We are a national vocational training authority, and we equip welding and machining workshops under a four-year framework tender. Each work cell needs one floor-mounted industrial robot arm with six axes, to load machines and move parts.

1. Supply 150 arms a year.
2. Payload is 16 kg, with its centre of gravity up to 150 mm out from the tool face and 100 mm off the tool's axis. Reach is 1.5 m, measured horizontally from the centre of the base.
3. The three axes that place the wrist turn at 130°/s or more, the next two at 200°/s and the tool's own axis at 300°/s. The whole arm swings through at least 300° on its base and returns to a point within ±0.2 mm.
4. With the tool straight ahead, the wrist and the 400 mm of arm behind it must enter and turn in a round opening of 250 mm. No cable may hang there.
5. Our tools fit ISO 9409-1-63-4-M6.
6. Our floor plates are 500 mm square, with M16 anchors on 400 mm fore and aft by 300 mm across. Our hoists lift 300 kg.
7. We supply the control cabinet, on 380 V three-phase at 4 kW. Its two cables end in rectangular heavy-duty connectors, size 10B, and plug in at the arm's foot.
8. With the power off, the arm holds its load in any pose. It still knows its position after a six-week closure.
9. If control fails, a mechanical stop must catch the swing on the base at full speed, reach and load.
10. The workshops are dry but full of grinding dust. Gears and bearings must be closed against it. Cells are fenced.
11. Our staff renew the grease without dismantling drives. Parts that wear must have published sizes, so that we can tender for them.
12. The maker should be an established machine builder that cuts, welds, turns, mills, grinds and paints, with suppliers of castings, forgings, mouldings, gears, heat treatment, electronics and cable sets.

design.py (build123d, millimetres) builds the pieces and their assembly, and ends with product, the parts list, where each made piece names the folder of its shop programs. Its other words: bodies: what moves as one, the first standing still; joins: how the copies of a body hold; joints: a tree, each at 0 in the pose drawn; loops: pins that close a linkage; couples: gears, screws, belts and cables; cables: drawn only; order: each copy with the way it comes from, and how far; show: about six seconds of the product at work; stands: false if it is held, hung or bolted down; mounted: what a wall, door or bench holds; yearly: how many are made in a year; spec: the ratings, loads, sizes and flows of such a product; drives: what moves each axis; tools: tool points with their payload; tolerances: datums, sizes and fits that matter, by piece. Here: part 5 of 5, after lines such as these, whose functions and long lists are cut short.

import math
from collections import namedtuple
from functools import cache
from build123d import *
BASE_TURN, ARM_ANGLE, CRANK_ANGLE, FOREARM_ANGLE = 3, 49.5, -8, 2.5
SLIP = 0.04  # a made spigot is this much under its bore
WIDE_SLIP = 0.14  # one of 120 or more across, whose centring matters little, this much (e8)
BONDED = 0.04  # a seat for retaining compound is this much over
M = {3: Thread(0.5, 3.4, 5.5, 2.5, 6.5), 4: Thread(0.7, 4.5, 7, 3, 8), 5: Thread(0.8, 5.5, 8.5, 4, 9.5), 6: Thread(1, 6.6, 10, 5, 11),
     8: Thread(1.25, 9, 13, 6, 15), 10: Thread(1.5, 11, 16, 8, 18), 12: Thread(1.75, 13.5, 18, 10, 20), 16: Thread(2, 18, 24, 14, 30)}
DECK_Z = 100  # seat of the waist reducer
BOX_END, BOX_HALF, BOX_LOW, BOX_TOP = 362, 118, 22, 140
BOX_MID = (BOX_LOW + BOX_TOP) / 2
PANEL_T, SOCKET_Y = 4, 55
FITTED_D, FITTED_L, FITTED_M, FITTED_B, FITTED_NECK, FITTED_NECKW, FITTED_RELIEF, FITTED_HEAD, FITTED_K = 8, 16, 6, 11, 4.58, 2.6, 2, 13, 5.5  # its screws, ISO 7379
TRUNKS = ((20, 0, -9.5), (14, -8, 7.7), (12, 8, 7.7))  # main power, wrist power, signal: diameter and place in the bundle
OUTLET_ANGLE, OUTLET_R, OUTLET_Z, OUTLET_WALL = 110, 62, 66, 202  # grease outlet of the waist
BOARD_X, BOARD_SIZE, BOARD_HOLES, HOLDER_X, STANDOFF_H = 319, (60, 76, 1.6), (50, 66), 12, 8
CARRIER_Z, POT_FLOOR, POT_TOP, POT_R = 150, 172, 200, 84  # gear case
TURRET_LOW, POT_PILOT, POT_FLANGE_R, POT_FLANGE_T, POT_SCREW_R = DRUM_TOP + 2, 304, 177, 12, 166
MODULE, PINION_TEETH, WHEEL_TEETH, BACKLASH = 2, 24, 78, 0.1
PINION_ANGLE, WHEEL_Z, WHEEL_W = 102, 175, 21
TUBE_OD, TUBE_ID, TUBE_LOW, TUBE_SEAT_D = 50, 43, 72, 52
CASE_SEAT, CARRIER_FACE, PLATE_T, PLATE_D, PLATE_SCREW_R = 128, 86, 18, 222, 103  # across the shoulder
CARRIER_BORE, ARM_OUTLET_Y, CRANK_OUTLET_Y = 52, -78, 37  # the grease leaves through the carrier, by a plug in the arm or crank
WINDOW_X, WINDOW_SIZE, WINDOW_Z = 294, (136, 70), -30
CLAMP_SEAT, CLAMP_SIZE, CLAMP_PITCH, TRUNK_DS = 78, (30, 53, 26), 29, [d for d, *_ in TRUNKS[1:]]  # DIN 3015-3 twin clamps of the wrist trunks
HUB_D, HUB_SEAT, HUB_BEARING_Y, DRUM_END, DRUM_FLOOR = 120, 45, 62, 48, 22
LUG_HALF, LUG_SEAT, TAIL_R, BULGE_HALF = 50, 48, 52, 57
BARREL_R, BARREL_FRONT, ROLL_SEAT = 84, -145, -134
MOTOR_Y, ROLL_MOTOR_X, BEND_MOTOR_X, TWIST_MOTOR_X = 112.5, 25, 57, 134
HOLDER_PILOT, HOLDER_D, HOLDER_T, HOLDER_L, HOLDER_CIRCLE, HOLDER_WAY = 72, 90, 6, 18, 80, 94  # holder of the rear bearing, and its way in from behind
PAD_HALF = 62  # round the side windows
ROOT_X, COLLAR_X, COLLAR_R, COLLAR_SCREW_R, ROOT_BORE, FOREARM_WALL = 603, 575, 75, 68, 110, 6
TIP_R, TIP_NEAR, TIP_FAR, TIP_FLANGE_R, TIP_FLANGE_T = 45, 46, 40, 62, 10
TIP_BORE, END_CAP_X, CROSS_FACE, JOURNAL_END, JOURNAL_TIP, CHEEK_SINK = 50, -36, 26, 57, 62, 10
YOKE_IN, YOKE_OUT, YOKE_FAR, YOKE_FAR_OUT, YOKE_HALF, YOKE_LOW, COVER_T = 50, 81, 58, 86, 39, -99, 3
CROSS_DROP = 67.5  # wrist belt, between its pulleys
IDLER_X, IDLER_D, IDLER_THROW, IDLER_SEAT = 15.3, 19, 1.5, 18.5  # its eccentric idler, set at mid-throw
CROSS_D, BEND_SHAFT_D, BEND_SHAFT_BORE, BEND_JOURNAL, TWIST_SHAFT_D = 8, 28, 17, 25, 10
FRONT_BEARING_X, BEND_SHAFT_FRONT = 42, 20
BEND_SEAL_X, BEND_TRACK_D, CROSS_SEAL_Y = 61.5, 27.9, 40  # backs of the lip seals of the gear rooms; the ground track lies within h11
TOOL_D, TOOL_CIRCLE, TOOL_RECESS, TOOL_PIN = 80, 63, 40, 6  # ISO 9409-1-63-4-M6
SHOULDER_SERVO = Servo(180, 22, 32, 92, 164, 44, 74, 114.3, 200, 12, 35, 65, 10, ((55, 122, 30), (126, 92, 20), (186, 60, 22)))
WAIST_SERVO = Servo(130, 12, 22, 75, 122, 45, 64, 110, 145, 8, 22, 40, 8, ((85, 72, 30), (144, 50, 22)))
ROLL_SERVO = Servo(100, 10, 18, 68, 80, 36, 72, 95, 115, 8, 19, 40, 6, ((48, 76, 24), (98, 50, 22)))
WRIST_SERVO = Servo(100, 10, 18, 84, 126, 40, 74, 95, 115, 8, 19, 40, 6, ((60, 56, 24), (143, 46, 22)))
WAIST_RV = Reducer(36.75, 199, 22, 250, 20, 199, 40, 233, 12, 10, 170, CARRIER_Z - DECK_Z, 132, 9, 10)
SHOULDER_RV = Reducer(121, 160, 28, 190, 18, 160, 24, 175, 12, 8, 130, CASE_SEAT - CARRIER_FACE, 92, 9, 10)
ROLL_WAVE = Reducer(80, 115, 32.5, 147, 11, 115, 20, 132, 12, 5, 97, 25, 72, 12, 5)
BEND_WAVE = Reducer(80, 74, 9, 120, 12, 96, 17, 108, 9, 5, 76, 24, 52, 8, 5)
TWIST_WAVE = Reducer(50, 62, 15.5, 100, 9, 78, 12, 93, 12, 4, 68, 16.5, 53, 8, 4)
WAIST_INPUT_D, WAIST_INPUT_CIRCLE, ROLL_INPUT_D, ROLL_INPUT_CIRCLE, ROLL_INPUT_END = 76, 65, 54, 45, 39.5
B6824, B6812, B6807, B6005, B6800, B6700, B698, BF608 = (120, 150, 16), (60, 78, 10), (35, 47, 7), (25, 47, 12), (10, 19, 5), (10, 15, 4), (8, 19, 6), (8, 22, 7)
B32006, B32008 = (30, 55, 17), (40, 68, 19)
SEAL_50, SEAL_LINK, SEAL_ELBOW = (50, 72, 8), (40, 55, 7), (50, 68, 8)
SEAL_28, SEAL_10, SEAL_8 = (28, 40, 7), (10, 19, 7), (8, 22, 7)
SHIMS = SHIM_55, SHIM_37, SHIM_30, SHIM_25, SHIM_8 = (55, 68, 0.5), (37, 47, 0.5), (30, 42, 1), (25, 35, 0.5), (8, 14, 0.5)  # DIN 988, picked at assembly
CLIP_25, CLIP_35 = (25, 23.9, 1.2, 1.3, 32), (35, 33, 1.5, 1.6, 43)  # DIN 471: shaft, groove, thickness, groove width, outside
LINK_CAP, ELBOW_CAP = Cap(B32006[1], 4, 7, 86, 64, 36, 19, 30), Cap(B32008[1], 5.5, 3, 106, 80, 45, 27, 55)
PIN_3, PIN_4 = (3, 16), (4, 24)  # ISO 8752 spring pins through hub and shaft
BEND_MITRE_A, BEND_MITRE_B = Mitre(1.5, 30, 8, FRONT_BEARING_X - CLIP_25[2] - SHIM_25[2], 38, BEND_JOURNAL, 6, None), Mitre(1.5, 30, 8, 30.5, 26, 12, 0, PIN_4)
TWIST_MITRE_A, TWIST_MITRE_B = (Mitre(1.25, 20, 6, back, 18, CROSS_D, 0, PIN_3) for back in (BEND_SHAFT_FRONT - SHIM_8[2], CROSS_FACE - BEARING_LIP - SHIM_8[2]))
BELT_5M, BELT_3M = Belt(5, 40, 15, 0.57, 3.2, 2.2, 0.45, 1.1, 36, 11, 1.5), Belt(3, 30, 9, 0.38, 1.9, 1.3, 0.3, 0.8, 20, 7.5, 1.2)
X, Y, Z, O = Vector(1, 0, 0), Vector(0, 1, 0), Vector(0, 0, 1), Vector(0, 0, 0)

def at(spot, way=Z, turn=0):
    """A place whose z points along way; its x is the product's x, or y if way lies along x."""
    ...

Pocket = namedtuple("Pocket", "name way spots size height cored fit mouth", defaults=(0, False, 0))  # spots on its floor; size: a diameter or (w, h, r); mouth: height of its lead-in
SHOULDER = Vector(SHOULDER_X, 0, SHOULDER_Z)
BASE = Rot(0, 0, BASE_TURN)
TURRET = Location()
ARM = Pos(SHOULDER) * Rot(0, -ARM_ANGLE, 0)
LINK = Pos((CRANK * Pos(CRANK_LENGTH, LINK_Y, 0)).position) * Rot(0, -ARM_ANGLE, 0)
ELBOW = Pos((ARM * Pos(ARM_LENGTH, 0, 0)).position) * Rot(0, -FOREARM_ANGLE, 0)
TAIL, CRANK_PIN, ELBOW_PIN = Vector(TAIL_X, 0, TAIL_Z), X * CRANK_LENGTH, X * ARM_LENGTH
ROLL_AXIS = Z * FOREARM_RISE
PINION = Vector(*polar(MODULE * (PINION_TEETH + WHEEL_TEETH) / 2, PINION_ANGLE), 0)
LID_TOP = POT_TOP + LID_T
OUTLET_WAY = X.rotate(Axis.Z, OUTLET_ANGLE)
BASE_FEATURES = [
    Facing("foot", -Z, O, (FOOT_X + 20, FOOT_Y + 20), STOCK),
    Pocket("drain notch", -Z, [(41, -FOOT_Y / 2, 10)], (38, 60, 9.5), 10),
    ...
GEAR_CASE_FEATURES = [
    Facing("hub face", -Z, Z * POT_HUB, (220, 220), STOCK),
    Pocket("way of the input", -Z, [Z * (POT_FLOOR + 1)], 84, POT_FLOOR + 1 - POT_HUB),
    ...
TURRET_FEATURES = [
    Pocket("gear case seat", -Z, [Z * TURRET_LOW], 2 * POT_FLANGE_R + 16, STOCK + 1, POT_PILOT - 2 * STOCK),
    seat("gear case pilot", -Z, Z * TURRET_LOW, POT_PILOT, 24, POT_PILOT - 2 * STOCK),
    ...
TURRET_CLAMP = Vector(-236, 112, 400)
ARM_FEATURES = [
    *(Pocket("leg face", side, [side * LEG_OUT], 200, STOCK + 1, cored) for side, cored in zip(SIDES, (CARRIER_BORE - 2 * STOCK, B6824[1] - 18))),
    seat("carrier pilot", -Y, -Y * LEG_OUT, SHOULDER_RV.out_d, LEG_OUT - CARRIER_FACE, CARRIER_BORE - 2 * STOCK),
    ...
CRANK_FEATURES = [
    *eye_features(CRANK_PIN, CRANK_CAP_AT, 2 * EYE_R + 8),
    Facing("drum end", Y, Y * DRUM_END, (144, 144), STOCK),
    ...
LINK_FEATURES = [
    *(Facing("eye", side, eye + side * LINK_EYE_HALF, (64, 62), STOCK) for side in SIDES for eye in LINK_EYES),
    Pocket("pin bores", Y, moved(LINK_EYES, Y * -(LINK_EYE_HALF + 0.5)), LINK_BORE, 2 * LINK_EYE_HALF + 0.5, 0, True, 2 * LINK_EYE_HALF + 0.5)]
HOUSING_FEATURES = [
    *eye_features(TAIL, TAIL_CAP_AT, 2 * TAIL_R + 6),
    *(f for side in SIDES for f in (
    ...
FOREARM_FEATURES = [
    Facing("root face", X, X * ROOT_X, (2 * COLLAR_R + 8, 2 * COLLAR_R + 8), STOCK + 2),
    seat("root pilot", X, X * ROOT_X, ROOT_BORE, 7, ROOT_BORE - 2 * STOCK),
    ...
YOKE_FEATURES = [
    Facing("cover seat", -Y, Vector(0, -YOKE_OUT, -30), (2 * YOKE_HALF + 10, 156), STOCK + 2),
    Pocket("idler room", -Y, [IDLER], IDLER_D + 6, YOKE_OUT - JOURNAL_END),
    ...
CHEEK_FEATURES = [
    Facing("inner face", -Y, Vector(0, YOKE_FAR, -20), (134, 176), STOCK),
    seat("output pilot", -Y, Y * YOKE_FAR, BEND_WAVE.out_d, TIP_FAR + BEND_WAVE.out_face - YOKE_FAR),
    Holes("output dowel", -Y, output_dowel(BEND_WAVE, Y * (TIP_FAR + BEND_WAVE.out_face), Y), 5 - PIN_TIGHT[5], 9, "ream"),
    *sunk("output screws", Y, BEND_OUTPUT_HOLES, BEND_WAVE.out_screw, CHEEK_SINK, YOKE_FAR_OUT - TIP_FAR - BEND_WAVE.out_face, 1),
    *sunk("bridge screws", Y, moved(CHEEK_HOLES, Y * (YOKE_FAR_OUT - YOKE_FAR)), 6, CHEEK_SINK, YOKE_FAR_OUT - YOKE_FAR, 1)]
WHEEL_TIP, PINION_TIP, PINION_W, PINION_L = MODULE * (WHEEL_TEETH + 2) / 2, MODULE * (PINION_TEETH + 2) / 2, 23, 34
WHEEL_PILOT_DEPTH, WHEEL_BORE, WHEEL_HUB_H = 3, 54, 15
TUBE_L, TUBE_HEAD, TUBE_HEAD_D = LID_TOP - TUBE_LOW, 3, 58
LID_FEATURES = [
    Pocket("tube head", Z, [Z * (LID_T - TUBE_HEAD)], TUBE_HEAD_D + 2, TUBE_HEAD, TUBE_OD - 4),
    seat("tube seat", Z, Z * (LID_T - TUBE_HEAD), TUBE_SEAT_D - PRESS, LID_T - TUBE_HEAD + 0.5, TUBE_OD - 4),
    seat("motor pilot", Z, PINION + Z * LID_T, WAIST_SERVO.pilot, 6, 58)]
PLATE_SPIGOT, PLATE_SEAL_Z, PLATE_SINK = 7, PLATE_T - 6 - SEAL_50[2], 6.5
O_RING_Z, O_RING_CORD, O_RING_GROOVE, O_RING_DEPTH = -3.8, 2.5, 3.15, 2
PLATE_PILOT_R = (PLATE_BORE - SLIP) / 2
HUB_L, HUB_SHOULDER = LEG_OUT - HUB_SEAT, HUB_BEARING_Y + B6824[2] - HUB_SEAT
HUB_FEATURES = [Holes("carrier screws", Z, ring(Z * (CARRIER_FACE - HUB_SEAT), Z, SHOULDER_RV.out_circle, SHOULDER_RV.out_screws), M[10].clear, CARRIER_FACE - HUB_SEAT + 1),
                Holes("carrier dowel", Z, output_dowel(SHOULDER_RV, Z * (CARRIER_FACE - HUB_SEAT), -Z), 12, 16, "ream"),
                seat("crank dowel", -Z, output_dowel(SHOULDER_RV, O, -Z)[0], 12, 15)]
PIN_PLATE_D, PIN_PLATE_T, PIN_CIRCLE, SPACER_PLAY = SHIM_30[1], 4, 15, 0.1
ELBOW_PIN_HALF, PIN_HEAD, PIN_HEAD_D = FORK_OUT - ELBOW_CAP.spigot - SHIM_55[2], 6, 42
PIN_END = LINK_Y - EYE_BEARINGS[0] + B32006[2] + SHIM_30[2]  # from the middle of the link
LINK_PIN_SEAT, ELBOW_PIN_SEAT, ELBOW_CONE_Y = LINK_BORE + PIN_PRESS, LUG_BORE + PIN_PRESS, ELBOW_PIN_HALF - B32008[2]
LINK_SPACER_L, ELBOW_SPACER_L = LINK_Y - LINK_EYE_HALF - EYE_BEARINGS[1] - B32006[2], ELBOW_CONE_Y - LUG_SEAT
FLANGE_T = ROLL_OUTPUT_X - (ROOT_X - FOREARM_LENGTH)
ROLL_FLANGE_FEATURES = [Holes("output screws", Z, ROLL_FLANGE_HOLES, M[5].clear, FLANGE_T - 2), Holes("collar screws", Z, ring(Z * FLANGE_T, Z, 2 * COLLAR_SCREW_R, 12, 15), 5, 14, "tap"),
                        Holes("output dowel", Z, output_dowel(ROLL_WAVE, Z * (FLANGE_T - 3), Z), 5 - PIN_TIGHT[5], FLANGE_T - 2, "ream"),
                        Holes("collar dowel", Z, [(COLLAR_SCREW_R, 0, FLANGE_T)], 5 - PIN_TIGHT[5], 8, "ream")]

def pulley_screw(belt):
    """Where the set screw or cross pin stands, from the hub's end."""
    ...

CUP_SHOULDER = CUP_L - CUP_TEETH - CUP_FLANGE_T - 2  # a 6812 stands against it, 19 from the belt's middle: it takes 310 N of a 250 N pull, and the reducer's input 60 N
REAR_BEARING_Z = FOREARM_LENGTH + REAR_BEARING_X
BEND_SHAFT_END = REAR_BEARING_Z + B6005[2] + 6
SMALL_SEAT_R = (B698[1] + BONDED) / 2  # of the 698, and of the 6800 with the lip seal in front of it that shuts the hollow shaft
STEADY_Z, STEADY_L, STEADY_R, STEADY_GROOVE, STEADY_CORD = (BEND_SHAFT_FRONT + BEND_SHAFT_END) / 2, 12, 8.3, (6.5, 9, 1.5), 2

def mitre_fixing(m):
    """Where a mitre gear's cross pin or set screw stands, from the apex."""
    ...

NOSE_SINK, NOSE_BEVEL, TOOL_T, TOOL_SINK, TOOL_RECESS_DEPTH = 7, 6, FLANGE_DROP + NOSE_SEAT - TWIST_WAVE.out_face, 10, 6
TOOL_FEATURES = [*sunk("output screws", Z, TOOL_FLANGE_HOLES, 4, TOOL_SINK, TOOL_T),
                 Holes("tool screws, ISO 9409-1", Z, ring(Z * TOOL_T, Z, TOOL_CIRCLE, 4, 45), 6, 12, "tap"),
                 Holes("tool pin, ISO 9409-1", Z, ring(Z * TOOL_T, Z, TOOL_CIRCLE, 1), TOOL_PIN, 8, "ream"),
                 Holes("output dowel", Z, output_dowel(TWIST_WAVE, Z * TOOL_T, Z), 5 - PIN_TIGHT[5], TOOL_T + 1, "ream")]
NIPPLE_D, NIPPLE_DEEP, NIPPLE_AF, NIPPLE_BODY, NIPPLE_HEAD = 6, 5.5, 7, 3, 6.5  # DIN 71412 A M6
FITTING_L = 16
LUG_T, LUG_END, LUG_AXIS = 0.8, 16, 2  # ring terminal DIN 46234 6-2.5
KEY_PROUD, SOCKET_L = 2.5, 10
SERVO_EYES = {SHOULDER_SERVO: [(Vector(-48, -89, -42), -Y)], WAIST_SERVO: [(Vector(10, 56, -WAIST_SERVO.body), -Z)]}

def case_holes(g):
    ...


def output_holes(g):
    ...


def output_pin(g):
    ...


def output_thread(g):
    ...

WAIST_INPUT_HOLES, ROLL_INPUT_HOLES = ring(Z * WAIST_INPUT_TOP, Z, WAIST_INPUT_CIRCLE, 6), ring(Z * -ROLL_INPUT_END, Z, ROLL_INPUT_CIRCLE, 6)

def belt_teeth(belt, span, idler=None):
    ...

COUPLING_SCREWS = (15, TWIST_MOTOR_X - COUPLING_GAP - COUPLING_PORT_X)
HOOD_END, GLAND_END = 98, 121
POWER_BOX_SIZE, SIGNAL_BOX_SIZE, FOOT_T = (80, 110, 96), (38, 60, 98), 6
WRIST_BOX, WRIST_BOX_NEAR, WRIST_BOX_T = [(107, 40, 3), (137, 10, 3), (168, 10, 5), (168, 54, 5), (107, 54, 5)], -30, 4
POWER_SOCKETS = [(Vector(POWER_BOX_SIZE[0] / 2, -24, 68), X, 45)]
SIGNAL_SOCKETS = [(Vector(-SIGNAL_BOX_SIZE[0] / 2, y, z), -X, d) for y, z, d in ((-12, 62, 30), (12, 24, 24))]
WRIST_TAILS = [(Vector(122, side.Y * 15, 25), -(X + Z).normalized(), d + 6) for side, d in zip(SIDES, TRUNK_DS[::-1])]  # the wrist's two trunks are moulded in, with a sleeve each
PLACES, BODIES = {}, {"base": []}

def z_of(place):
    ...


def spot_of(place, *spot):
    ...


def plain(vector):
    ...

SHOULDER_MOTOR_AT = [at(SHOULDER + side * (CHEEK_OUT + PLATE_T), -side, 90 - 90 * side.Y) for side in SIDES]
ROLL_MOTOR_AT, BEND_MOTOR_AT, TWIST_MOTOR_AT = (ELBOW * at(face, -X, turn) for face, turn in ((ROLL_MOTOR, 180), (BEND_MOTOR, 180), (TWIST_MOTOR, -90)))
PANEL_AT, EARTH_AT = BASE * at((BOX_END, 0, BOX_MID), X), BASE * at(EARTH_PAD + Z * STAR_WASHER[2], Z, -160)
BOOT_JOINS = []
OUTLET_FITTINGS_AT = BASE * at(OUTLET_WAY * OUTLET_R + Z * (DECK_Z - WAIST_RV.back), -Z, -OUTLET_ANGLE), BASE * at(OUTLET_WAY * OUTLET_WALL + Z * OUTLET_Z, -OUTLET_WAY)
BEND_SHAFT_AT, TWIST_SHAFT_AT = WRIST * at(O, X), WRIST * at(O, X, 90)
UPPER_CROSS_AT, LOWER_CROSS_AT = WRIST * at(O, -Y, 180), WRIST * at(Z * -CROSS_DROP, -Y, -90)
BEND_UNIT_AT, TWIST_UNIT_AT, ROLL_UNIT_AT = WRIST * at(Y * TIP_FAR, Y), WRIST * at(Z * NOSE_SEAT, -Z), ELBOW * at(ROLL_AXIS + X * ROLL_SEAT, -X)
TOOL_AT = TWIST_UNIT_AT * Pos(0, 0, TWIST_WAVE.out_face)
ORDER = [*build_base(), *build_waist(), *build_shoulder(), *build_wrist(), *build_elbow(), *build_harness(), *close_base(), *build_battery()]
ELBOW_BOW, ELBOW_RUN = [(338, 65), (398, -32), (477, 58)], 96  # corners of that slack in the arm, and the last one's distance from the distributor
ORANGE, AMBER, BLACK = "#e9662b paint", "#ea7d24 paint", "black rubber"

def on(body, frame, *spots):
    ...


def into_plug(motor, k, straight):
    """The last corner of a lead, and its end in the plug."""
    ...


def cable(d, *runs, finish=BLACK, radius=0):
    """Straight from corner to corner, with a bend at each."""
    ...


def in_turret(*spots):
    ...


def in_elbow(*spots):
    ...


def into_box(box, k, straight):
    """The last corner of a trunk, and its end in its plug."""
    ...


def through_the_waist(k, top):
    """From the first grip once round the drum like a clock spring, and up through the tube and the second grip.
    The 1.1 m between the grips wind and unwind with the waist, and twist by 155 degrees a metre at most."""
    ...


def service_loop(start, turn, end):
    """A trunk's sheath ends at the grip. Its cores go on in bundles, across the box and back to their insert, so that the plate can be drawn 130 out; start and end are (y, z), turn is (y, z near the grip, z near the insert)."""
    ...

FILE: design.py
def up_the_arm(side, x, y, high):
    """Through the turret's clamp, beside the sweep of crank and link; in a slack loop under and round the crank's drum; through the arm's clamp; in a slack bow, and under the elbow's pin."""
    half, z = CLAMP_SIZE[2] / 2, CLAMP_SEAT - CLAMP_SIZE[2] / 2
    spot, way, _ = WRIST_TAILS[side > 0]
    rise, held = TURRET_CLAMP + Vector(half, -side * CLAMP_PITCH / 2, 0), side * CLAMP_PITCH / 2
    return (in_turret(rise - Z * 40, rise + Z * 42, (x, rise.Y - 8, high), (x - 5, y, high + 30), (-250, y, 565), (-290, y, 665))
            + on("upper arm", ARM, (30, y, 95), (160, y, z), (WINDOW_X - 35, held, z), *((along, held, across) for along, across in ELBOW_BOW))
            + in_elbow(spot + way * ELBOW_RUN, spot + way * SOCKET_L))


GLAND_X, INSERT_X, BOX_TOP_Z, BOX_FAR = BOX_END + PANEL_T + GLAND_END, BOX_END + PANEL_T - 12, POT_TOP + POWER_BOX_SIZE[2], PAD_HALF + WRIST_BOX_T
SLEEVE_X = GLAND_X + 22
SERVICE_LOOPS = [((5, 52.5), (103, 76, 53), (-34, 72)), ((-3, 48), (100, 44, 40), (-52, 68)), ((-3, 57), (99, 96, 88), (-70, 88)),
                 ((8, 69.7), (-87, 92, 109), (34, 94)), ((-8, 69.7), (-99, 25, 82), (52, 74))]
HARNESS = [
    # the two cables from the cabinet; the black one enters its sleeve just behind the gland
    cable(20, on("base", BASE, (GLAND_X, -SOCKET_Y, BOX_MID), (580, -SOCKET_Y, BOX_MID), (680, -135, 10)), finish="#f08a3c plastic", radius=200),
    cable(21, on("base", BASE, (GLAND_X, SOCKET_Y, BOX_MID), (SLEEVE_X, SOCKET_Y, BOX_MID))),
    cable(26, on("base", BASE, (SLEEVE_X, SOCKET_Y, BOX_MID), (580, SOCKET_Y, BOX_MID), (682, -25, 13)), radius=160),
    # trunks through the waist, and the battery's lead
    cable(TRUNKS[0][0], through_the_waist(0, 303), in_turret((138, -41, 290)), into_box("power", 0, 138)),
    cable(TRUNKS[1][0], through_the_waist(1, 282), in_turret((-190, -10, 262), (-190, 90, 290)), up_the_arm(1, -140, 18, 500)),
    cable(TRUNKS[2][0], through_the_waist(2, 272), into_box("signal", 0, 22)),
    *(service_loop(*loop) for loop in SERVICE_LOOPS),
    cable(5, on("base", BASE, (INSERT_X, 80, 94), (300, 80, 110), (262, 40, 118), (262, -10, 112), (BOARD_X, 0, 110), (BOARD_X, 0, BOX_TOP + STANDOFF_H))),
    # protective earth, from the power connector to the base's own screw, with a loop of its own
    cable(4, on("base", BASE, (INSERT_X, -82, 68), (338, -82, 68), (330, -102, 40), (240, -100, 36), (258, -40, 36)), on("base", EARTH_AT, (LUG_END + 16, 0, LUG_AXIS), (LUG_END, 0, LUG_AXIS)), finish="#9fbf2a plastic"),
    # grease tube from the waist reducer's outlet to the plug in the drum
    cable(6, on("base", OUTLET_FITTINGS_AT[0], (FITTING_L, 0, DECK_Z - WAIST_RV.back - OUTLET_Z)), on("base", OUTLET_FITTINGS_AT[1], (0, 0, FITTING_L)), finish="clear"),
    # waist motor: power with brake, and encoder
    cable(14, in_turret((-139, -71, 284), (-139, -35, 284)), into_plug("waist", 0, 30)),
    cable(10, in_turret((165, 66, 291), (135, 66, 291), (80, 25, 294)), into_plug("waist", 1, 66)),
    # shoulder motor: power, brake, encoder
    cable(16, in_turret((-140, -165, BOX_TOP_Z), (-140, -165, 347), (-123, -130, 389), (-105, -119, 450)), into_plug("shoulder", 0, 49)),
    cable(14, in_turret((-100, -165, BOX_TOP_Z), (-100, -165, 350), (-86, -140, 400), (-84, -150, 470), (-84, -232, 474)), into_plug("shoulder", 1, 30)),
    cable(16, in_turret((184, 56, 255), (184, -110, 255), (99, -170, 252), (-52, -188, 239), (-60, -178, 332), (-66, -150, 399), (-66, -150, 464), (-68, -235, 465)), into_plug("shoulder", 2, 45)),
    # elbow motor: power, brake, encoder
    cable(16, in_turret((-156, -90, 225), (-210, -90, 225), (-206, 60, 225), (-150, 150, 250), (-140, 165, 345), (-121, 126, 399), (-103, 118, 464)), into_plug("elbow", 0, 47)),
    cable(14, in_turret((-156, -90, 250), (-207, -90, 250), (-191, 70, 245), (-110, 165, 285), (-100, 170, 350), (-86, 140, 400), (-82, 150, 470), (-83, 232, 474)), into_plug("elbow", 1, 30)),
    cable(16, in_turret((165, 104, 270), (130, 104, 270), (70, 180, 260), (-50, 180, 265), (-64, 177, 350), (-66, 150, 399), (-66, 150, 465), (-68, 235, 465)), into_plug("elbow", 2, 45)),
    # the wrist's signal trunk
    cable(TRUNK_DS[1], into_box("signal", 1, 35)[::-1], in_turret((74, 10, 238), (40, -48, 238), (-60, -45, 238), (-140, 0, 240), (-160, 100, 270)), up_the_arm(-1, -118, -2, 498)),
    # wrist motors, in conduits: power with brake, and encoder
    cable(12, in_elbow((160, WRIST_BOX_NEAR, 46)), into_plug("roll", 0, 70)),
    cable(14, in_elbow((120, WRIST_BOX_NEAR, 42), (125, -100, -2), (180, -175, -37)), into_plug("roll", 1, 79)),
    cable(16, in_elbow((138, WRIST_BOX_NEAR, 45), (154, -69, 54)), into_plug("twist", 0, 57)),
    cable(16, in_elbow((156, WRIST_BOX_NEAR, 22), (174, -91, 10)), into_plug("twist", 1, 94)),
    cable(14, in_elbow((122, BOX_FAR, 5), (118, 215, -44)), into_plug("bend", 0, 69)),
    cable(14, in_elbow((165, BOX_FAR, 10), (190, 216, -29)), into_plug("bend", 1, 69))]


# ================================================================ the product
IRON, CAST_ALUMINIUM, ALUMINIUM, GEAR_STEEL = "ductile iron", "aluminium A356", "aluminium 6061-T6", "case-hardening steel 16MnCr5"
MADE = {
    (IRON, ORANGE): ["Base", "Stop block"],
    (CAST_ALUMINIUM, ORANGE): ["Turret", "Waist gear case", "Upper arm", "Crank", "Link", "Elbow housing", "Forearm", "Yoke", "Yoke cheek"],
    (ALUMINIUM, ORANGE): ["Motor plate", "Link cap", "Elbow cap", "Roll flange", "Nose ring", "Waist gear cover"],
    (ALUMINIUM, "aluminium"): ["Roll pulley", "Steady bush", "Bearing holder"],
    ("aluminium 5052-H32", ORANGE): ["Yoke cover", "Belt cover"],
    ("aluminium 5052-H32", "aluminium"): ["Base floor"],
    ("mild steel S235", "steel"): ["Link pin plate"],
    ("mild steel S235", ORANGE): ["Buffer"],
    ("alloy steel 42CrMo4", ORANGE): ["Stop dog"],
    ("mild steel S235", AMBER): ["Connector plate"],
    (GEAR_STEEL, "steel"): ["Waist wheel", "Waist pinion"],
    ("alloy steel 42CrMo4", "steel"): ["Link pin", "Elbow pin"],
    ("steel C45", "steel"): ["Cable tube", "Crank hub", "Link spacer", "Elbow spacer", "Bend shaft", "Cross shaft", "Tool flange"],
    ("hardened shaft steel", "steel"): ["Twist shaft"],
    ("FR4", "green plastic"): ["Battery board"]}


def thread(d, spot, way, length, male=False, pitch=None):
    return {"male": male, "d": d, "pitch": pitch or M[d].pitch, "from": plain(Vector(spot)), "to": plain(Vector(spot) + way * length)}


def tapped(d, spots, way, length):
    return [thread(d, spot, way, length) for spot in spots]


def bought(name, grams=None, finish="steel", material="steel", threads=(), **more):
    return {"bought": name, "finish": finish, "material": material, **({"grams": grams} if grams else {}), **({"threads": list(threads)} if threads else {}), **more}


def servo_pieces(name, s, rating, brake, case_grams, rotor_grams):
    unit = f"AC servo motor {s.frame} frame, {rating}, 24 V brake {brake} N m, 17-bit absolute encoder, thermistor"
    sockets = [thread(d, (0, -out, -z), -Y, SOCKET_L, True, 1.5) for z, out, d in s.sockets]
    eyes = [thread(6, spot, -way, 13) for spot, way in SERVO_EYES.get(s, [])]
    return {f"{name} servo": bought(unit, case_grams, "#1c1b1d paint", threads=sockets + eyes),
            f"{name} rotor": bought(unit, rotor_grams, threads=tapped(8, [Z * s.reach], -Z, 22) * (s is SHOULDER_SERVO))}


def reducer_pieces(name, g, unit, grams, inputs=()):
    outlet = [thread(8, OUTLET_WAY * OUTLET_R - Z * g.back, Z, 11)]
    return {f"{name} reducer case": bought(unit, grams[0], ORANGE if g is BEND_WAVE else "steel", threads=tapped(g.screw, case_holes(g), Z, g.flange_t) * (g is BEND_WAVE) + outlet * (g is WAIST_RV)),
            f"{name} reducer output": bought(unit, grams[1], threads=tapped(g.out_screw, output_holes(g), -Z, output_thread(g))),
            f"{name} reducer input": bought(unit, grams[2], threads=inputs)}


def mitre_piece(m):
    screw = [] if m.pin else [thread(4, (m.hub / 2, 0, mitre_fixing(m)), -X, (m.hub - m.bore) / 2)]
    return bought(f"mitre gear module {m.module}, {m.teeth} teeth, bore {m.bore}, hardened teeth, hub with {f'cross hole {m.pin[0]}' if m.pin else 'keyway 6 x 1.8'}", threads=screw)


def pulley_piece(belt, bore, flanges, hub, screw=False):
    threads = [thread(4, (-belt.hub / 2, 0, pulley_screw(belt)), X, (belt.hub - bore) / 2)] * screw
    return bought(f"timing pulley HTD {belt.pitch}M, {belt.teeth} teeth, for {belt.width} wide, bore {bore}, {flanges}-flange, hub with {hub}", None, "aluminium", "aluminium", threads)


def belt_piece(belt, span, idler=None):
    teeth = belt_teeth(belt, span, idler)
    return bought(f"timing belt round-tooth {belt.pitch} mm, {belt.width} wide, endless, {teeth * belt.pitch} long, {teeth} teeth", None, BLACK, "rubber", flexible=True)


def socket_threads(sockets):
    return [thread(d, spot, way, SOCKET_L, True, 1.5) for spot, way, d in sockets]


def sizes(size):
    return " x ".join(map(str, size))


SCREW_KINDS = {"Screw": ("ISO4762", "blackened steel"), "Painted screw": ("ISO4762", ORANGE), "Painted button screw": ("ISO7380", ORANGE),
               "Earth screw": ("ISO4762", "zinc steel"), "Set screw": ("ISO4026", "blackened steel"), "Grease plug": ("ISO4026", ORANGE)}
SHOULDER_UNIT, CONNECTOR = "two-stage cycloidal reducer 121:1, 784 N m, with main bearings and input gear", "rectangular heavy-duty connector size 10B, 500 V 40 A, with three modular inserts, hood, latch and M32 gland"
BOUGHT = {
    **servo_pieces("Waist", WAIST_SERVO, "2 kW 7.7 N m, 3000 rpm at most", 10, 8800, 2600),
    **servo_pieces("Shoulder", SHOULDER_SERVO, "3 kW 19 N m, 3000 rpm at most", 25, 15500, 5500),
    **servo_pieces("Roll", ROLL_SERVO, "0.75 kW 2.4 N m 3000 rpm", 2.5, 3400, 900),
    **servo_pieces("Wrist", WRIST_SERVO, "1 kW 3.2 N m 3000 rpm", 4, 4400, 1400),
    **reducer_pieces("Waist", WAIST_RV, "hollow cycloidal reducer 36.75:1, 980 N m, with main bearings", (8500, 8100, 1800), tapped(5, WAIST_INPUT_HOLES, -Z, 11)),
    **reducer_pieces("Roll", ROLL_WAVE, "hollow strain wave reducer size 32, 80:1, 118 N m, with crossed roller bearing", (1500, 1200, 400), tapped(4, ROLL_INPUT_HOLES, Z, 6.5)),
    **reducer_pieces("Bend", BEND_WAVE, "strain wave reducer size 25, 80:1, 63 N m, with crossed roller bearing", (800, 550, 150)),
    **reducer_pieces("Twist", TWIST_WAVE, "strain wave reducer size 20, 50:1, 25 N m, with crossed roller bearing", (500, 380, 100)),
    "Shoulder reducer case": bought(SHOULDER_UNIT, 3600), "Shoulder reducer carrier": bought(SHOULDER_UNIT, 5200), "Shoulder input gear": bought(SHOULDER_UNIT, 550),
    "Bend drive gear": mitre_piece(BEND_MITRE_A), "Bend input gear": mitre_piece(BEND_MITRE_B), "Twist drive gear": mitre_piece(TWIST_MITRE_A), "Cross shaft gear": mitre_piece(TWIST_MITRE_B),
    "Motor pulley": pulley_piece(BELT_5M, WRIST_SERVO.shaft, 1, "keyway 6 x 2.8", True), "Bend shaft pulley": pulley_piece(BELT_5M, BEND_JOURNAL, 2, "keyway 6 x 1.8"),
    "Upper wrist pulley": pulley_piece(BELT_3M, CROSS_D, 2, "cross hole 3"), "Lower wrist pulley": pulley_piece(BELT_3M, CROSS_D, 1, "cross hole 3"),
    "Motor belt": belt_piece(BELT_5M, MOTOR_Y), "Wrist belt": belt_piece(BELT_3M, CROSS_DROP, IDLER_X),
    "Belt idler": bought(f"belt idler {IDLER_D} x 11 on a sealed ball race, eccentric hub with {IDLER_THROW} throw"),
    "Coupling": bought("bellows coupling 34 x 55, bores 19 and 10 with keyways, 10 N m", None, "aluminium", "aluminium", [thread(4, (17, 0, z), -X, deep) for z, deep in zip(COUPLING_SCREWS, (5, 10.6))]),
    **{f"Bearing {name} {part} ring": bought(f"sealed ball bearing {name}{' C3' * (size in (B6824, B6812, B6807))}, {sizes(size)}") for part in ("inner", "outer")
       for name, size in (("6824", B6824), ("6812", B6812), ("6807", B6807), ("6005", B6005), ("6800", B6800), ("6700", B6700), ("698", B698), ("F608", BF608))},
    **{f"{name} bearing {part}": bought(f"taper roller bearing {number}, {sizes(size)}") for part in ("cone", "cup") for name, number, size in (("Link", 32006, B32006), ("Elbow", 32008, B32008))},
    **{name: bought(f"rotary shaft seal {sizes(size)}, type A, nbr", None, BLACK, "rubber NBR")
       for name, size in (*((f"Shaft seal {size[0]}", size) for size in (SEAL_50, SEAL_28, SEAL_10, SEAL_8)), ("Link seal", SEAL_LINK), ("Elbow seal", SEAL_ELBOW))},
    "O-ring": bought("O-ring 186 x 2.5, nbr", None, BLACK, "rubber NBR", flexible=True),
    "Steady O-ring": bought("O-ring 13 x 2, nbr", None, BLACK, "rubber NBR", flexible=True),
    "Cable grip": bought("split cable entry flange with strain relief inserts for 20, 14 and 12", 55, "black plastic", "PA6"),
    **{name: bought("cable tie 3.6 x 140, nylon, 180 N", 0.7, "white plastic", "PA6", flexible=True) for name in ("Cable tie", "Trunk tie")},
    "Boot": bought("heat-shrink boot with adhesive lining, 24 to 16", None, BLACK, "rubber"),
    **{name: bought("grease nipple M6, DIN 71412 A, straight", 3.1, finish, "zinc steel", [thread(NIPPLE_D, -Z * NIPPLE_DEEP, Z, NIPPLE_DEEP, True)]) for name, finish in (("Grease nipple", "brass"), ("Painted grease nipple", ORANGE))},
    "Collar plug": bought("collared screw plug M8, hexagon socket 4", None, ORANGE, threads=[thread(8, O, -Z, 8, True)]),
    **{name: bought(f"push-in {kind} M8, 6 mm grease tube", 14, "nickel", "brass", [thread(8, O, -Z, 7, True)]) for name, kind in (("Tube fitting", "fitting"), ("Tube elbow", "elbow"))},
    "Cable clamp": bought("twin clamp DIN 3015-3 for 14 and 12, with cover plate", 45, "black plastic", "PA6"),
    **{f"End cap {d}": bought(f"sealing end cap {d} x 7, nbr on steel", None, finish, "rubber NBR") for d, finish in ((TIP_BORE, ORANGE), (CARRIER_BORE, BLACK))},
    **{f"Shim {size[0]}x{size[1]}": bought(f"shim ring {sizes(size)}, steel, DIN 988") for size in SHIMS},
    "Washer 6": bought("conical spring washer DIN 6796 6", None, "blackened steel", "spring steel"), "Washer 8": {"bought": "ISO7089 M8"}, "Washer 10": {"bought": "ISO7089 M10"},
    "Wave washer": bought("wave spring washer for bearing 6204, 46.6 x 39.2 x 0.6, 90 N", None, "steel", "spring steel", flexible=True),
    "Star washer": bought("serrated lock washer DIN 6798 A 6.4, zinc plated", None, "zinc steel", "spring steel"),
    "Earth terminal": bought("bare cable lug DIN 46234 6-2.5", 1, "tin", "copper"),
    "Standoff": bought("brass hexagon spacer M3, 8 high, with stud", None, "brass", "brass", [thread(3, O, -Z, 6, True), thread(3, Z * STANDOFF_H, -Z, 6)]),
    "Eye bolt M12": bought("eye bolt DIN580 M12", 163, ORANGE, threads=[thread(12, O, -Z, 20.5, True)]),
    "Eye bolt M6": bought("eye bolt M6, zinc plated", 22, "zinc steel", threads=[thread(6, O, -Z, 11, True)]),
    "Connector hood": bought(CONNECTOR, 420, "#8e9092 paint", "aluminium"), "Connector latch": bought(CONNECTOR, 38, "zinc steel"), "Connector gland": bought(CONNECTOR, 70, "nickel", "brass"),
    "Power distributor": bought("moulded harness distributor for power and brake leads, 500 V 40 A, with trunk socket", 950, "black plastic", "PA6", socket_threads(POWER_SOCKETS)),
    "Signal distributor": bought("moulded harness distributor for encoder leads, with two trunk sockets", 260, "#9a9c9e plastic", "PA6", socket_threads(SIGNAL_SOCKETS)),
    "Wrist distributor": bought("moulded harness distributor for three motors, 500 V 13 A, with two moulded-in trunks and cover flange", 300, "black plastic", "PA6"),
    **{f"Trunk plug {d}": bought(f"keyed straight circular {use}, M{d} coupling, {contacts}", grams, "black paint", "aluminium", [thread(d, Z, Z, SOCKET_L - 1, False, 1.5)])
       for d, use, contacts, grams in ((24, "signal plug", "19 contacts of size 20, 60 V 5 A", 50), (30, "signal plug", "32 contacts of size 20, 60 V 5 A", 75),
                                       (45, "power plug, insert 28-20", "10 contacts of size 12, 500 V 40 A peak and 23 A lasting, and 4 of size 16", 170))},
    **{f"Plug {d}": bought(f"keyed angled circular {use} plug, military style, M{d} coupling, {contacts}", grams, "#4b4d3a paint", "aluminium", [thread(d, Z, Z, SOCKET_L - 1, False, 1.5)])
       for d, use, contacts, grams in ((20, "brake", "2 contacts of size 16, 60 V 13 A", 90), (22, "encoder", "10 contacts of size 20, 60 V 5 A", 90), (24, "power", "7 contacts of size 16, 500 V 13 A", 95),
                                       (30, "power", "4 contacts of size 12, 500 V 40 A peak and 23 A lasting, and 2 of size 16", 140))},
    "Key 6x4x14": bought("parallel key DIN6885-3 A 6 x 4 x 14, steel C45"), "Key 3x3x12": bought("parallel key DIN6885 A 3 x 3 x 12, steel C45"),
    **{f"Circlip {d}": bought(f"shaft circlip DIN 471 {d} x {thick}, groove {root} x {wide}", None, "blackened steel", "spring steel", flexible=True) for d, root, thick, wide, _ in (CLIP_25, CLIP_35)},
    **{f"Spring pin {d}x{length}": bought(f"slotted spring pin ISO 8752 {d} x {length}, heavy duty", None, "blackened steel", "spring steel") for d, length in (PIN_3, PIN_4)},
    "Fitted screw": bought("shoulder screw 8 x 16, M6, ISO 7379, 12.9", 13.5, ORANGE, "alloy steel 12.9", [thread(FITTED_M, -Z * FITTED_NECKW, -Z, FITTED_B - FITTED_NECKW, True)]),
    **{f"Diamond pin {d}x{length}": bought(f"locating pin {d} x {length}, m6 shank and relieved e7 head, hardened") for d, length in map(output_pin, (WAIST_RV, ROLL_WAVE))},
    "Dowel 6x20": {"bought": "ISO2338 6x20"}, "Dowel 5x16": {"bought": "ISO2338 5x16"},
    **{name: {"bought": f"{SCREW_KINDS[kind][0]} {size}", "finish": SCREW_KINDS[kind][1]}
       for name in PLACES for kind, size in [name.rsplit(" ", 1) if " " in name else (name, "")] if kind in SCREW_KINDS}}


def hinge(name, parent, body, place, span=None):
    """About the z of that place."""
    return {"name": name, "type": "hinge", "on": parent, "moves": body, "at": plain(place.position), "axis": plain(z_of(place)), **({"range": span} if span else {})}


def geared(follower, driver, between, ratio=None, **how):
    return {"follows": follower, "drive": driver, "between": between, **({"ratio": ratio} if ratio else {}), **how}


def drive(joint, motor, k, rated, peak, speed, **more):
    return {"joint": joint, "by": [f"{motor} servo-{k}", f"{motor} rotor-{k}"], "rated": rated, "peak": peak, "speed": speed, "brake": True, **more}


def band(spot, d, size, position=0):
    """A round fit, by a point on its axis."""
    return {"at": plain(Vector(spot)), "d": round(d, 3), "size": size, **({"position": position} if position else {})}


def face_at(spot, within):
    return {"at": plain(Vector(spot)), "place": within}


def pin_holes(features):
    """Holes for diamond pins are cut in the same set-up as their pilot, and held close to it."""
    return [band(Vector(spot) - f.way * 4, f.d, "H7", 0.06) for f in features if f.name in ("carrier dowel", "output dowel", "collar dowel") for spot in f.spots]


def bores(features, datums=(), in_line={}, more=()):
    """The seats of a piece, which are held to H7; in_line: the zone within which the named ones lie to the datums, a face and a bore; more: its spigots and faces."""
    seats = [band(Vector(spot) + f.way * min(f.height / 2, 8), f.size, "H7", in_line.get(f.name)) for f in features if isinstance(f, Pocket) and f.fit for spot in f.spots]
    return {"general": "ISO 2768-mK", "features": [*seats, *pin_holes(features), *more], **({"datums": [plain(Vector(spot)) for spot in datums]} if datums else {})}


def fits(*rounds, features=(), datums=(), faces=()):
    """Diameter, place along the axis, band and zone of each fit of a turned piece."""
    return bores((), datums, more=[*(band(Z * z, d, *held) for d, z, *held in rounds), *pin_holes(features), *faces])


def spacer_fits(bearing, seal, long):
    r = (bearing[0] + seal[0]) / 4
    return fits((bearing[0] + SPACER_PLAY, long / 2, "JS8"), (seal[0], long / 2, "h9"), datums=[X * r], faces=[face_at((r, 0, long), 0.05)])


def case_seat(g, face, way):
    """Datums of a piece that holds a reducer's case: its seat, which looks along way, and the pilot in it."""
    return [spot_of(at(face, way), g.pilot / 2 + 3, 0, 0), spot_of(at(face, way), g.pilot / 2, 0, -5)]


def output_seat(g, face, way):
    """Datums of a piece that sits on a reducer's output: its face, and its pilot, which lies toward way."""
    return [spot_of(at(face, way), g.out_d / 2 - 2, 0, 0), spot_of(at(face, way), g.out_d / 2, 0, 1.5)]


def pose(seconds, *angles):
    return {"move": dict(zip(("waist", "shoulder", "elbow", "roll", "bend", "twist"), angles)), "seconds": seconds}


# The cable tube and the pivot pins have their interference in the sizes. Seals, end caps, m6 dowels and bearings on js seats are drawn at their nominal size
CARRIERS = ["Shoulder reducer carrier-1", "Shoulder reducer carrier-2"]
PRESSED = {"Cable tube": ["Waist gear cover-1"], "Dowel 6x20": ["Turret-1", "Waist gear case-1", "Waist gear case-1"], "Diamond pin 12x30": ["Waist gear case-1", "Crank hub-1", *CARRIERS],
           "Dowel 5x16": ["Yoke-1", "Yoke-1"], "Diamond pin 5x16": ["Yoke cheek-1", "Tool flange-1", "Roll flange-1", "Roll flange-1"],
           "Link pin": ["Link-1", "Link-1"], "Elbow pin": ["Elbow housing-1"], "Bearing 6812 inner ring": ["Roll pulley-1"],
           "Shaft seal 28": ["Forearm-1"], "Shaft seal 10": ["Bend shaft-1"], "Shaft seal 8": ["Yoke-1", "Forearm-1"],
           "Spring pin 3x16": ["Twist drive gear-1", "Twist drive gear-2", "Lower wrist pulley-1", "Cross shaft gear-1", "Upper wrist pulley-1", "Cross shaft gear-2"], "Spring pin 4x24": ["Bend input gear-1"],
           "End cap 50": ["Forearm-1"], "End cap 52": ["Crank-1", "Upper arm-1"], "Bearing 6807 inner ring": ["Forearm-1"], "Bearing 6824 inner ring": ["Crank hub-1"],
           "Shaft seal 50": ["Waist reducer case-1", "Motor plate-1", "Motor plate-2"], "Elbow seal": ["Upper arm-1"] * 2, "Link seal": ["Crank-1", "Elbow housing-1"]}
# set with retaining compound
BONDS = [("Bearing 698 outer ring", "Bend shaft"), ("Bearing 6800 outer ring", "Bend shaft"), ("Bearing 6700 outer ring", "Steady bush"), ("Bearing 6700 inner ring", "Twist shaft")]
TOLERANCES = {
    "Base": bores(BASE_FEATURES),
    "Waist gear case": bores(GEAR_CASE_FEATURES, output_seat(WAIST_RV, Z * CARRIER_Z, -Z), more=[band(Z * (TURRET_LOW + 3), POT_PILOT - WIDE_SLIP, "js8")]),
    "Waist gear cover": bores(LID_FEATURES),
    "Cable tube": fits((TUBE_SEAT_D, TUBE_L - TUBE_HEAD - 4, "js6"), (TUBE_OD, 10, "h8")),
    "Waist wheel": fits((WAIST_INPUT_D, WHEEL_PILOT_DEPTH / 2, "H7")),
    "Waist pinion": fits((WAIST_SERVO.shaft, PINION_W / 2, "H7")),
    "Turret": bores(TURRET_FEATURES, case_seat(SHOULDER_RV, SHOULDER - Y * CASE_SEAT, -Y), {"reducer pilot": 0.08, "plate bore": 0.08}),
    "Motor plate": fits((SHOULDER_SERVO.pilot, PLATE_T - 3, "H7"), (2 * PLATE_PILOT_R, -1, "js7"), (SEAL_50[1], PLATE_SEAL_Z + 4, "H8"), (2 * (PLATE_PILOT_R - O_RING_DEPTH), O_RING_Z, "h9")),
    "Upper arm": bores(ARM_FEATURES, output_seat(SHOULDER_RV, -Y * CARRIER_FACE, -Y), {"bearing bore": 0.09, "support bearing": 0.09}),
    "Crank": bores(CRANK_FEATURES),

    "Crank hub": fits((SHOULDER_RV.out_d, HUB_L - 2, "H7"), (HUB_D, HUB_SHOULDER - 8, "js5", 0.03), (HUB_D - SLIP, 2, "js7"), features=HUB_FEATURES,
                      datums=output_seat(SHOULDER_RV, Z * (CARRIER_FACE - HUB_SEAT), Z)),
    "Link": bores(LINK_FEATURES),
    "Link pin": fits((B32006[0], PIN_END - 8, "h5"), (LINK_PIN_SEAT, 0, "js5")),
    "Elbow pin": fits(*((B32008[0], way * (ELBOW_PIN_HALF - 8), "h5") for way in (-1, 1)), (ELBOW_PIN_SEAT, 0, "js5"), (SEAL_ELBOW[0], -LUG_SEAT - 7, "h9")),
    "Link spacer": spacer_fits(B32006, SEAL_LINK, LINK_SPACER_L),
    "Elbow spacer": spacer_fits(B32008, SEAL_ELBOW, ELBOW_SPACER_L),
    **{name: fits((cap.bore - SLIP, -cap.spigot / 2, "js8")) for name, cap in (("Link cap", LINK_CAP), ("Elbow cap", ELBOW_CAP))},
    "Elbow housing": bores(HOUSING_FEATURES, case_seat(ROLL_WAVE, ROLL_AXIS + X * ROLL_SEAT, -X), {"pulley bearing": 0.04, "holder pilot": 0.1, "motor pilot": 0.1}),
    "Roll pulley": fits((ROLL_INPUT_D, -1.5, "H7"), (B6812[0], CUP_SHOULDER - 5, "js6", 0.03), datums=[(ROLL_INPUT_D / 2 - 1, 0, 0), (ROLL_INPUT_D / 2, 0, -1.5)]),
    "Bearing holder": fits((HOLDER_PILOT - SLIP, -HOLDER_L / 2, "js7"), (B6005[1], -B6005[2] / 2, "H7")),
    "Roll flange": fits((ROLL_WAVE.out_d, -1.5, "H7"), (ROOT_BORE - SLIP, FLANGE_T + 2, "js7"), features=ROLL_FLANGE_FEATURES, datums=output_seat(ROLL_WAVE, O, -Z)),
    "Forearm": bores(FOREARM_FEATURES, case_seat(BEND_WAVE, Y * TIP_FAR, Y), {"cross shaft bore": 0.06, "front bearing": 0.06, "seal seat": 0.1, "root pilot": 0.1},
                     [band(Y * -(YOKE_IN + 3), B6807[0], "js7", 0.03), face_at((FRONT_BEARING_X + B6005[2], 0, B6005[1] / 2 - 1.5), 0.1)]),
    "Bend shaft": fits(*((BEND_JOURNAL, z + 6, "js5") for z in (FRONT_BEARING_X, REAR_BEARING_Z)), (BEND_TRACK_D, BEND_SEAL_X - 3, "js8"),
                       *((2 * SMALL_SEAT_R, z, "JS7") for z in (BEND_SHAFT_FRONT + 3, BEND_SHAFT_END - 3)),
                       datums=[(BEND_JOURNAL / 2 + 0.7, 0, FRONT_BEARING_X + B6005[2])], faces=[face_at((BEND_SHAFT_BORE / 2 + 0.5, 0, BEND_SHAFT_FRONT + B698[2]), 0.1)]),
    "Twist shaft": fits((CROSS_D, BEND_SHAFT_FRONT + 3, "h5"), (TWIST_SHAFT_D, STEADY_Z, "h6")),
    "Steady bush": fits((B6700[1] + BONDED, B6700[2] / 2, "JS7"), (2 * (STEADY_R - STEADY_GROOVE[2]), sum(STEADY_GROOVE[:2]) / 2, "h9")),
    "Cross shaft": fits((CROSS_D, CROSS_FACE + 2, "h5")),
    "Yoke": bores(YOKE_FEATURES, [(0, YOKE_FAR, -92), (B6807[1] / 2, -YOKE_IN - 3, 0)], {"cross shaft bore": 0.1, "reducer pilot": 0.1}),
    "Yoke cheek": bores(CHEEK_FEATURES, output_seat(BEND_WAVE, Y * (TIP_FAR + BEND_WAVE.out_face), -Y)),
    "Nose ring": fits((TWIST_WAVE.flange_d, TWIST_WAVE.flange_t / 2, "H8")),
    "Tool flange": fits((TOOL_RECESS, TOOL_T - 3, "H7"), (TOOL_D, 5, "h8"), (TWIST_WAVE.out_d, -1.5, "H7"), features=TOOL_FEATURES, datums=output_seat(TWIST_WAVE, O, -Z)),
    "together": [["Base", "Stop block"], ["Waist gear case", "Waist gear cover"], ["Yoke", "Yoke cheek"]]}
WAIST_RANGE, BEND_RANGE = 167, 108
product = {
    "name": "Six-axis industrial robot arm",
    "yearly": 150,
    "pieces": {**{name: {"folder": name.lower().replace(" ", "_"), "material": material, "finish": finish} for (material, finish), names in MADE.items() for name in names}, **BOUGHT},
    "bodies": BODIES,
    # Cap screws are of grade 12.9; they and the set screws are set with medium thread lock, but for the earth screw, which goes in dry. The faces round each grease room, and its screws and plugs,
    # take liquid gasket. Neither is drawn or listed as a join
    "joins": [[f"{name}-{k + 1}", seat, "press"] for name, seats in PRESSED.items() for k, seat in enumerate(seats)] + [[f"{a}-1", f"{b}-1", "glue"] for a, b in BONDS] + BOOT_JOINS
             + [["Trunk tie-1", "Trunk plug 45-1", "tie"]],
    "joints": [
        hinge("waist", "base", "turret", TURRET, [BASE_TURN - WAIST_RANGE, BASE_TURN + WAIST_RANGE]),
        hinge("shoulder", "turret", "upper arm", at(SHOULDER, -Y), [-ARM_ANGLE, 230 - ARM_ANGLE]),
        # The elbow's motor turns the crank in the turret's far cheek, and the link holds the forearm parallel to it; so that motor also turns with the shoulder.
        hinge("elbow", "upper arm", "elbow housing", ELBOW * at(O, Y), [limit - ARM_ANGLE + CRANK_ANGLE for limit in (35, 145)]),
        hinge("crank", "turret", "crank", at(SHOULDER, Y)),
        hinge("crank pin", "crank", "link", LINK * at(O, Y)),
        hinge("roll", "elbow housing", "forearm", ROLL_UNIT_AT, [-180, 180]),
        hinge("bend", "forearm", "yoke", BEND_UNIT_AT, [90 - BEND_RANGE, 90 + BEND_RANGE]),
        hinge("twist", "yoke", "tool flange", TWIST_UNIT_AT, [-360, 360]),
        hinge("waist input", "turret", "waist input", Pos(0, 0, WHEEL_Z)),
        hinge("waist rotor", "turret", "waist rotor", Pos(PINION + Z * LID_TOP)),
        hinge("shoulder rotor", "turret", "shoulder rotor", SHOULDER_MOTOR_AT[0]),
        hinge("elbow rotor", "turret", "elbow rotor", SHOULDER_MOTOR_AT[1]),
        hinge("roll input", "elbow housing", "roll input", ROLL_UNIT_AT),
        hinge("roll rotor", "elbow housing", "roll rotor", ROLL_MOTOR_AT),
        hinge("bend input", "forearm", "bend input", BEND_UNIT_AT),
        hinge("bend shaft", "forearm", "bend shaft", BEND_SHAFT_AT * Pos(0, 0, FRONT_BEARING_X)),
        hinge("bend rotor", "elbow housing", "bend rotor", BEND_MOTOR_AT),
        hinge("twist input", "yoke", "twist input", TWIST_UNIT_AT),
        hinge("lower cross shaft", "yoke", "lower cross shaft", LOWER_CROSS_AT * Pos(0, 0, CROSS_FACE)),
        hinge("upper cross shaft", "forearm", "upper cross shaft", UPPER_CROSS_AT * Pos(0, 0, CROSS_FACE)),
        hinge("twist shaft", "forearm", "twist shaft", TWIST_SHAFT_AT * Pos(0, 0, BEND_SHAFT_FRONT))],
    "loops": [{"between": ["link", "elbow housing"], "at": plain(spot_of(ELBOW, *TAIL)), "axis": plain(Y)}],
    "couples": [
        geared("waist input", "waist", ["Waist reducer input-1", "Waist reducer output-1"], WAIST_RV.ratio, unit=True),
        geared("waist rotor", "waist input", ["Waist pinion-1", "Waist wheel-1"], -WHEEL_TEETH / PINION_TEETH),
        geared("shoulder rotor", "shoulder", ["Shoulder input gear-1", "Shoulder reducer carrier-1"], -SHOULDER_RV.ratio, unit=True),
        geared("elbow rotor", "crank", ["Shoulder input gear-2", "Shoulder reducer carrier-2"], -SHOULDER_RV.ratio, unit=True),
        geared("roll input", "roll", ["Roll reducer input-1", "Roll reducer output-1"], -ROLL_WAVE.ratio, unit=True),
        geared("roll rotor", "roll input", ["Motor pulley-1", "Roll pulley-1"], belt="Motor belt-1"),
        geared("bend input", "bend", ["Bend reducer input-1", "Bend reducer output-1"], -BEND_WAVE.ratio, unit=True),
        geared("bend shaft", "bend input", ["Bend drive gear-1", "Bend input gear-1"], -1),
        geared("bend rotor", "bend shaft", ["Motor pulley-2", "Bend shaft pulley-1"], belt="Motor belt-2"),
        geared("twist input", "twist", ["Twist reducer input-1", "Twist reducer output-1"], -TWIST_WAVE.ratio, unit=True),
        geared("lower cross shaft", "twist input", ["Cross shaft gear-1", "Twist drive gear-2"], -1),
        geared("upper cross shaft", "lower cross shaft", ["Upper wrist pulley-1", "Lower wrist pulley-1"], 1, belt="Wrist belt-1"),
        geared("twist shaft", "upper cross shaft", ["Twist drive gear-1", "Cross shaft gear-2"], -1)],
    "drives": [
        drive("waist", "Waist", 1, 690, 2000, 148),
        drive("shoulder", "Shoulder", 1, 784, 1960, 148),
        drive("elbow", "Shoulder", 2, 784, 1960, 148, **{"with": "shoulder"}),
        drive("roll", "Roll", 1, 118, 304, 221),
        drive("bend", "Wrist", 1, 63, 137, 225, **{"with": "roll"}),
        drive("twist", "Wrist", 2, 25, 56, 360, **{"with": "roll"})],  # and with the bend
    "tools": [{"on": "Tool flange-1", "at": plain(spot_of(TOOL_AT, 0, 0, TOOL_T)), "payload_kg": 16}],
    # The cabinet (left out) holds the main breaker, six drives that trip on overcurrent and on their motor's thermistor, a fused 24 V supply, and the two-channel
    # stop circuit, which takes the power off the drives and lets the brakes fall. The earth core goes to a bare, spot-faced pad in the base, and with each power lead to its motor,
    # whose screws bond the turret and the elbow housing.
    # Orange cable, 3 x 380 V from the drives on 2.5 mm2 and 40 A contacts, and earth: waist 7.5 A (22 A peak), shoulder and elbow 11.5 A (34 A peak for seconds).
    # Orange cable, 24 V 3 A from the cabinet's supply through one brake relay for each axis, on 10 A contacts: waist 0.8 A, shoulder and elbow 1 A.
    # Black cable, a hybrid with screened groups, 3 x 380 V on 1 mm2 and 16 A contacts, and earth: roll 3 A (9 A peak), bend and twist 4 A (12 A peak); their brakes, 24 V 0.5 A each.
    # Black cable, 5 V 1.2 A from the drives: six encoders on one RS-485 pair each, and six winding thermistors.
    # Battery board, 3.6 V 0.3 mA: keeps the encoders' turn counts while the supply is off; its lead joins the signal trunk at the base's connector.
    # The main power trunk (10 x 2.5 mm2, and 4 x 0.75 for three brakes and their return) plugs into the power distributor (M45), and the signal trunk (29 cores) into the signal
    # distributor (M30). From there a power lead (M30, with the brake's pair, or an M20 brake lead of its own on the two large motors) and an encoder lead (M22) reach each of the
    # three main motors. The wrist's power trunk (10 x 1 + 6 x 0.5 mm2) runs unbroken from the base to the wrist distributor, and a second signal trunk (17 cores, M24) joins it in
    # the turret; from there a power lead with brake pair (M24) and an encoder lead (M22) reach each wrist motor. There is no fan, and no stop button on the arm.
    "cables": HARNESS,
    "tolerances": TOLERANCES,
    "order": ORDER,
    "show": [pose(1.3, 20, 65, 15, 0, 50, 45), pose(0.7, 20, 75, 35, 0, 40, 45), pose(0.7, 20, 45, 35, 0, 10, 45),
             pose(1.7, -150, 55, 45, 90, 50, -180), pose(0.6, -150, 70, 50, 90, 20, -200), pose(1.6, 0, 0, 0, 0, 0, 0)],
    "spec": {"grams": 230000,
             "volts": 380, "watts": 4000,
             "mates": [["Tool flange-1", f"PCD {TOOL_CIRCLE}"]]},
    "stands": False,
    "mounted": ["Base-1"]}
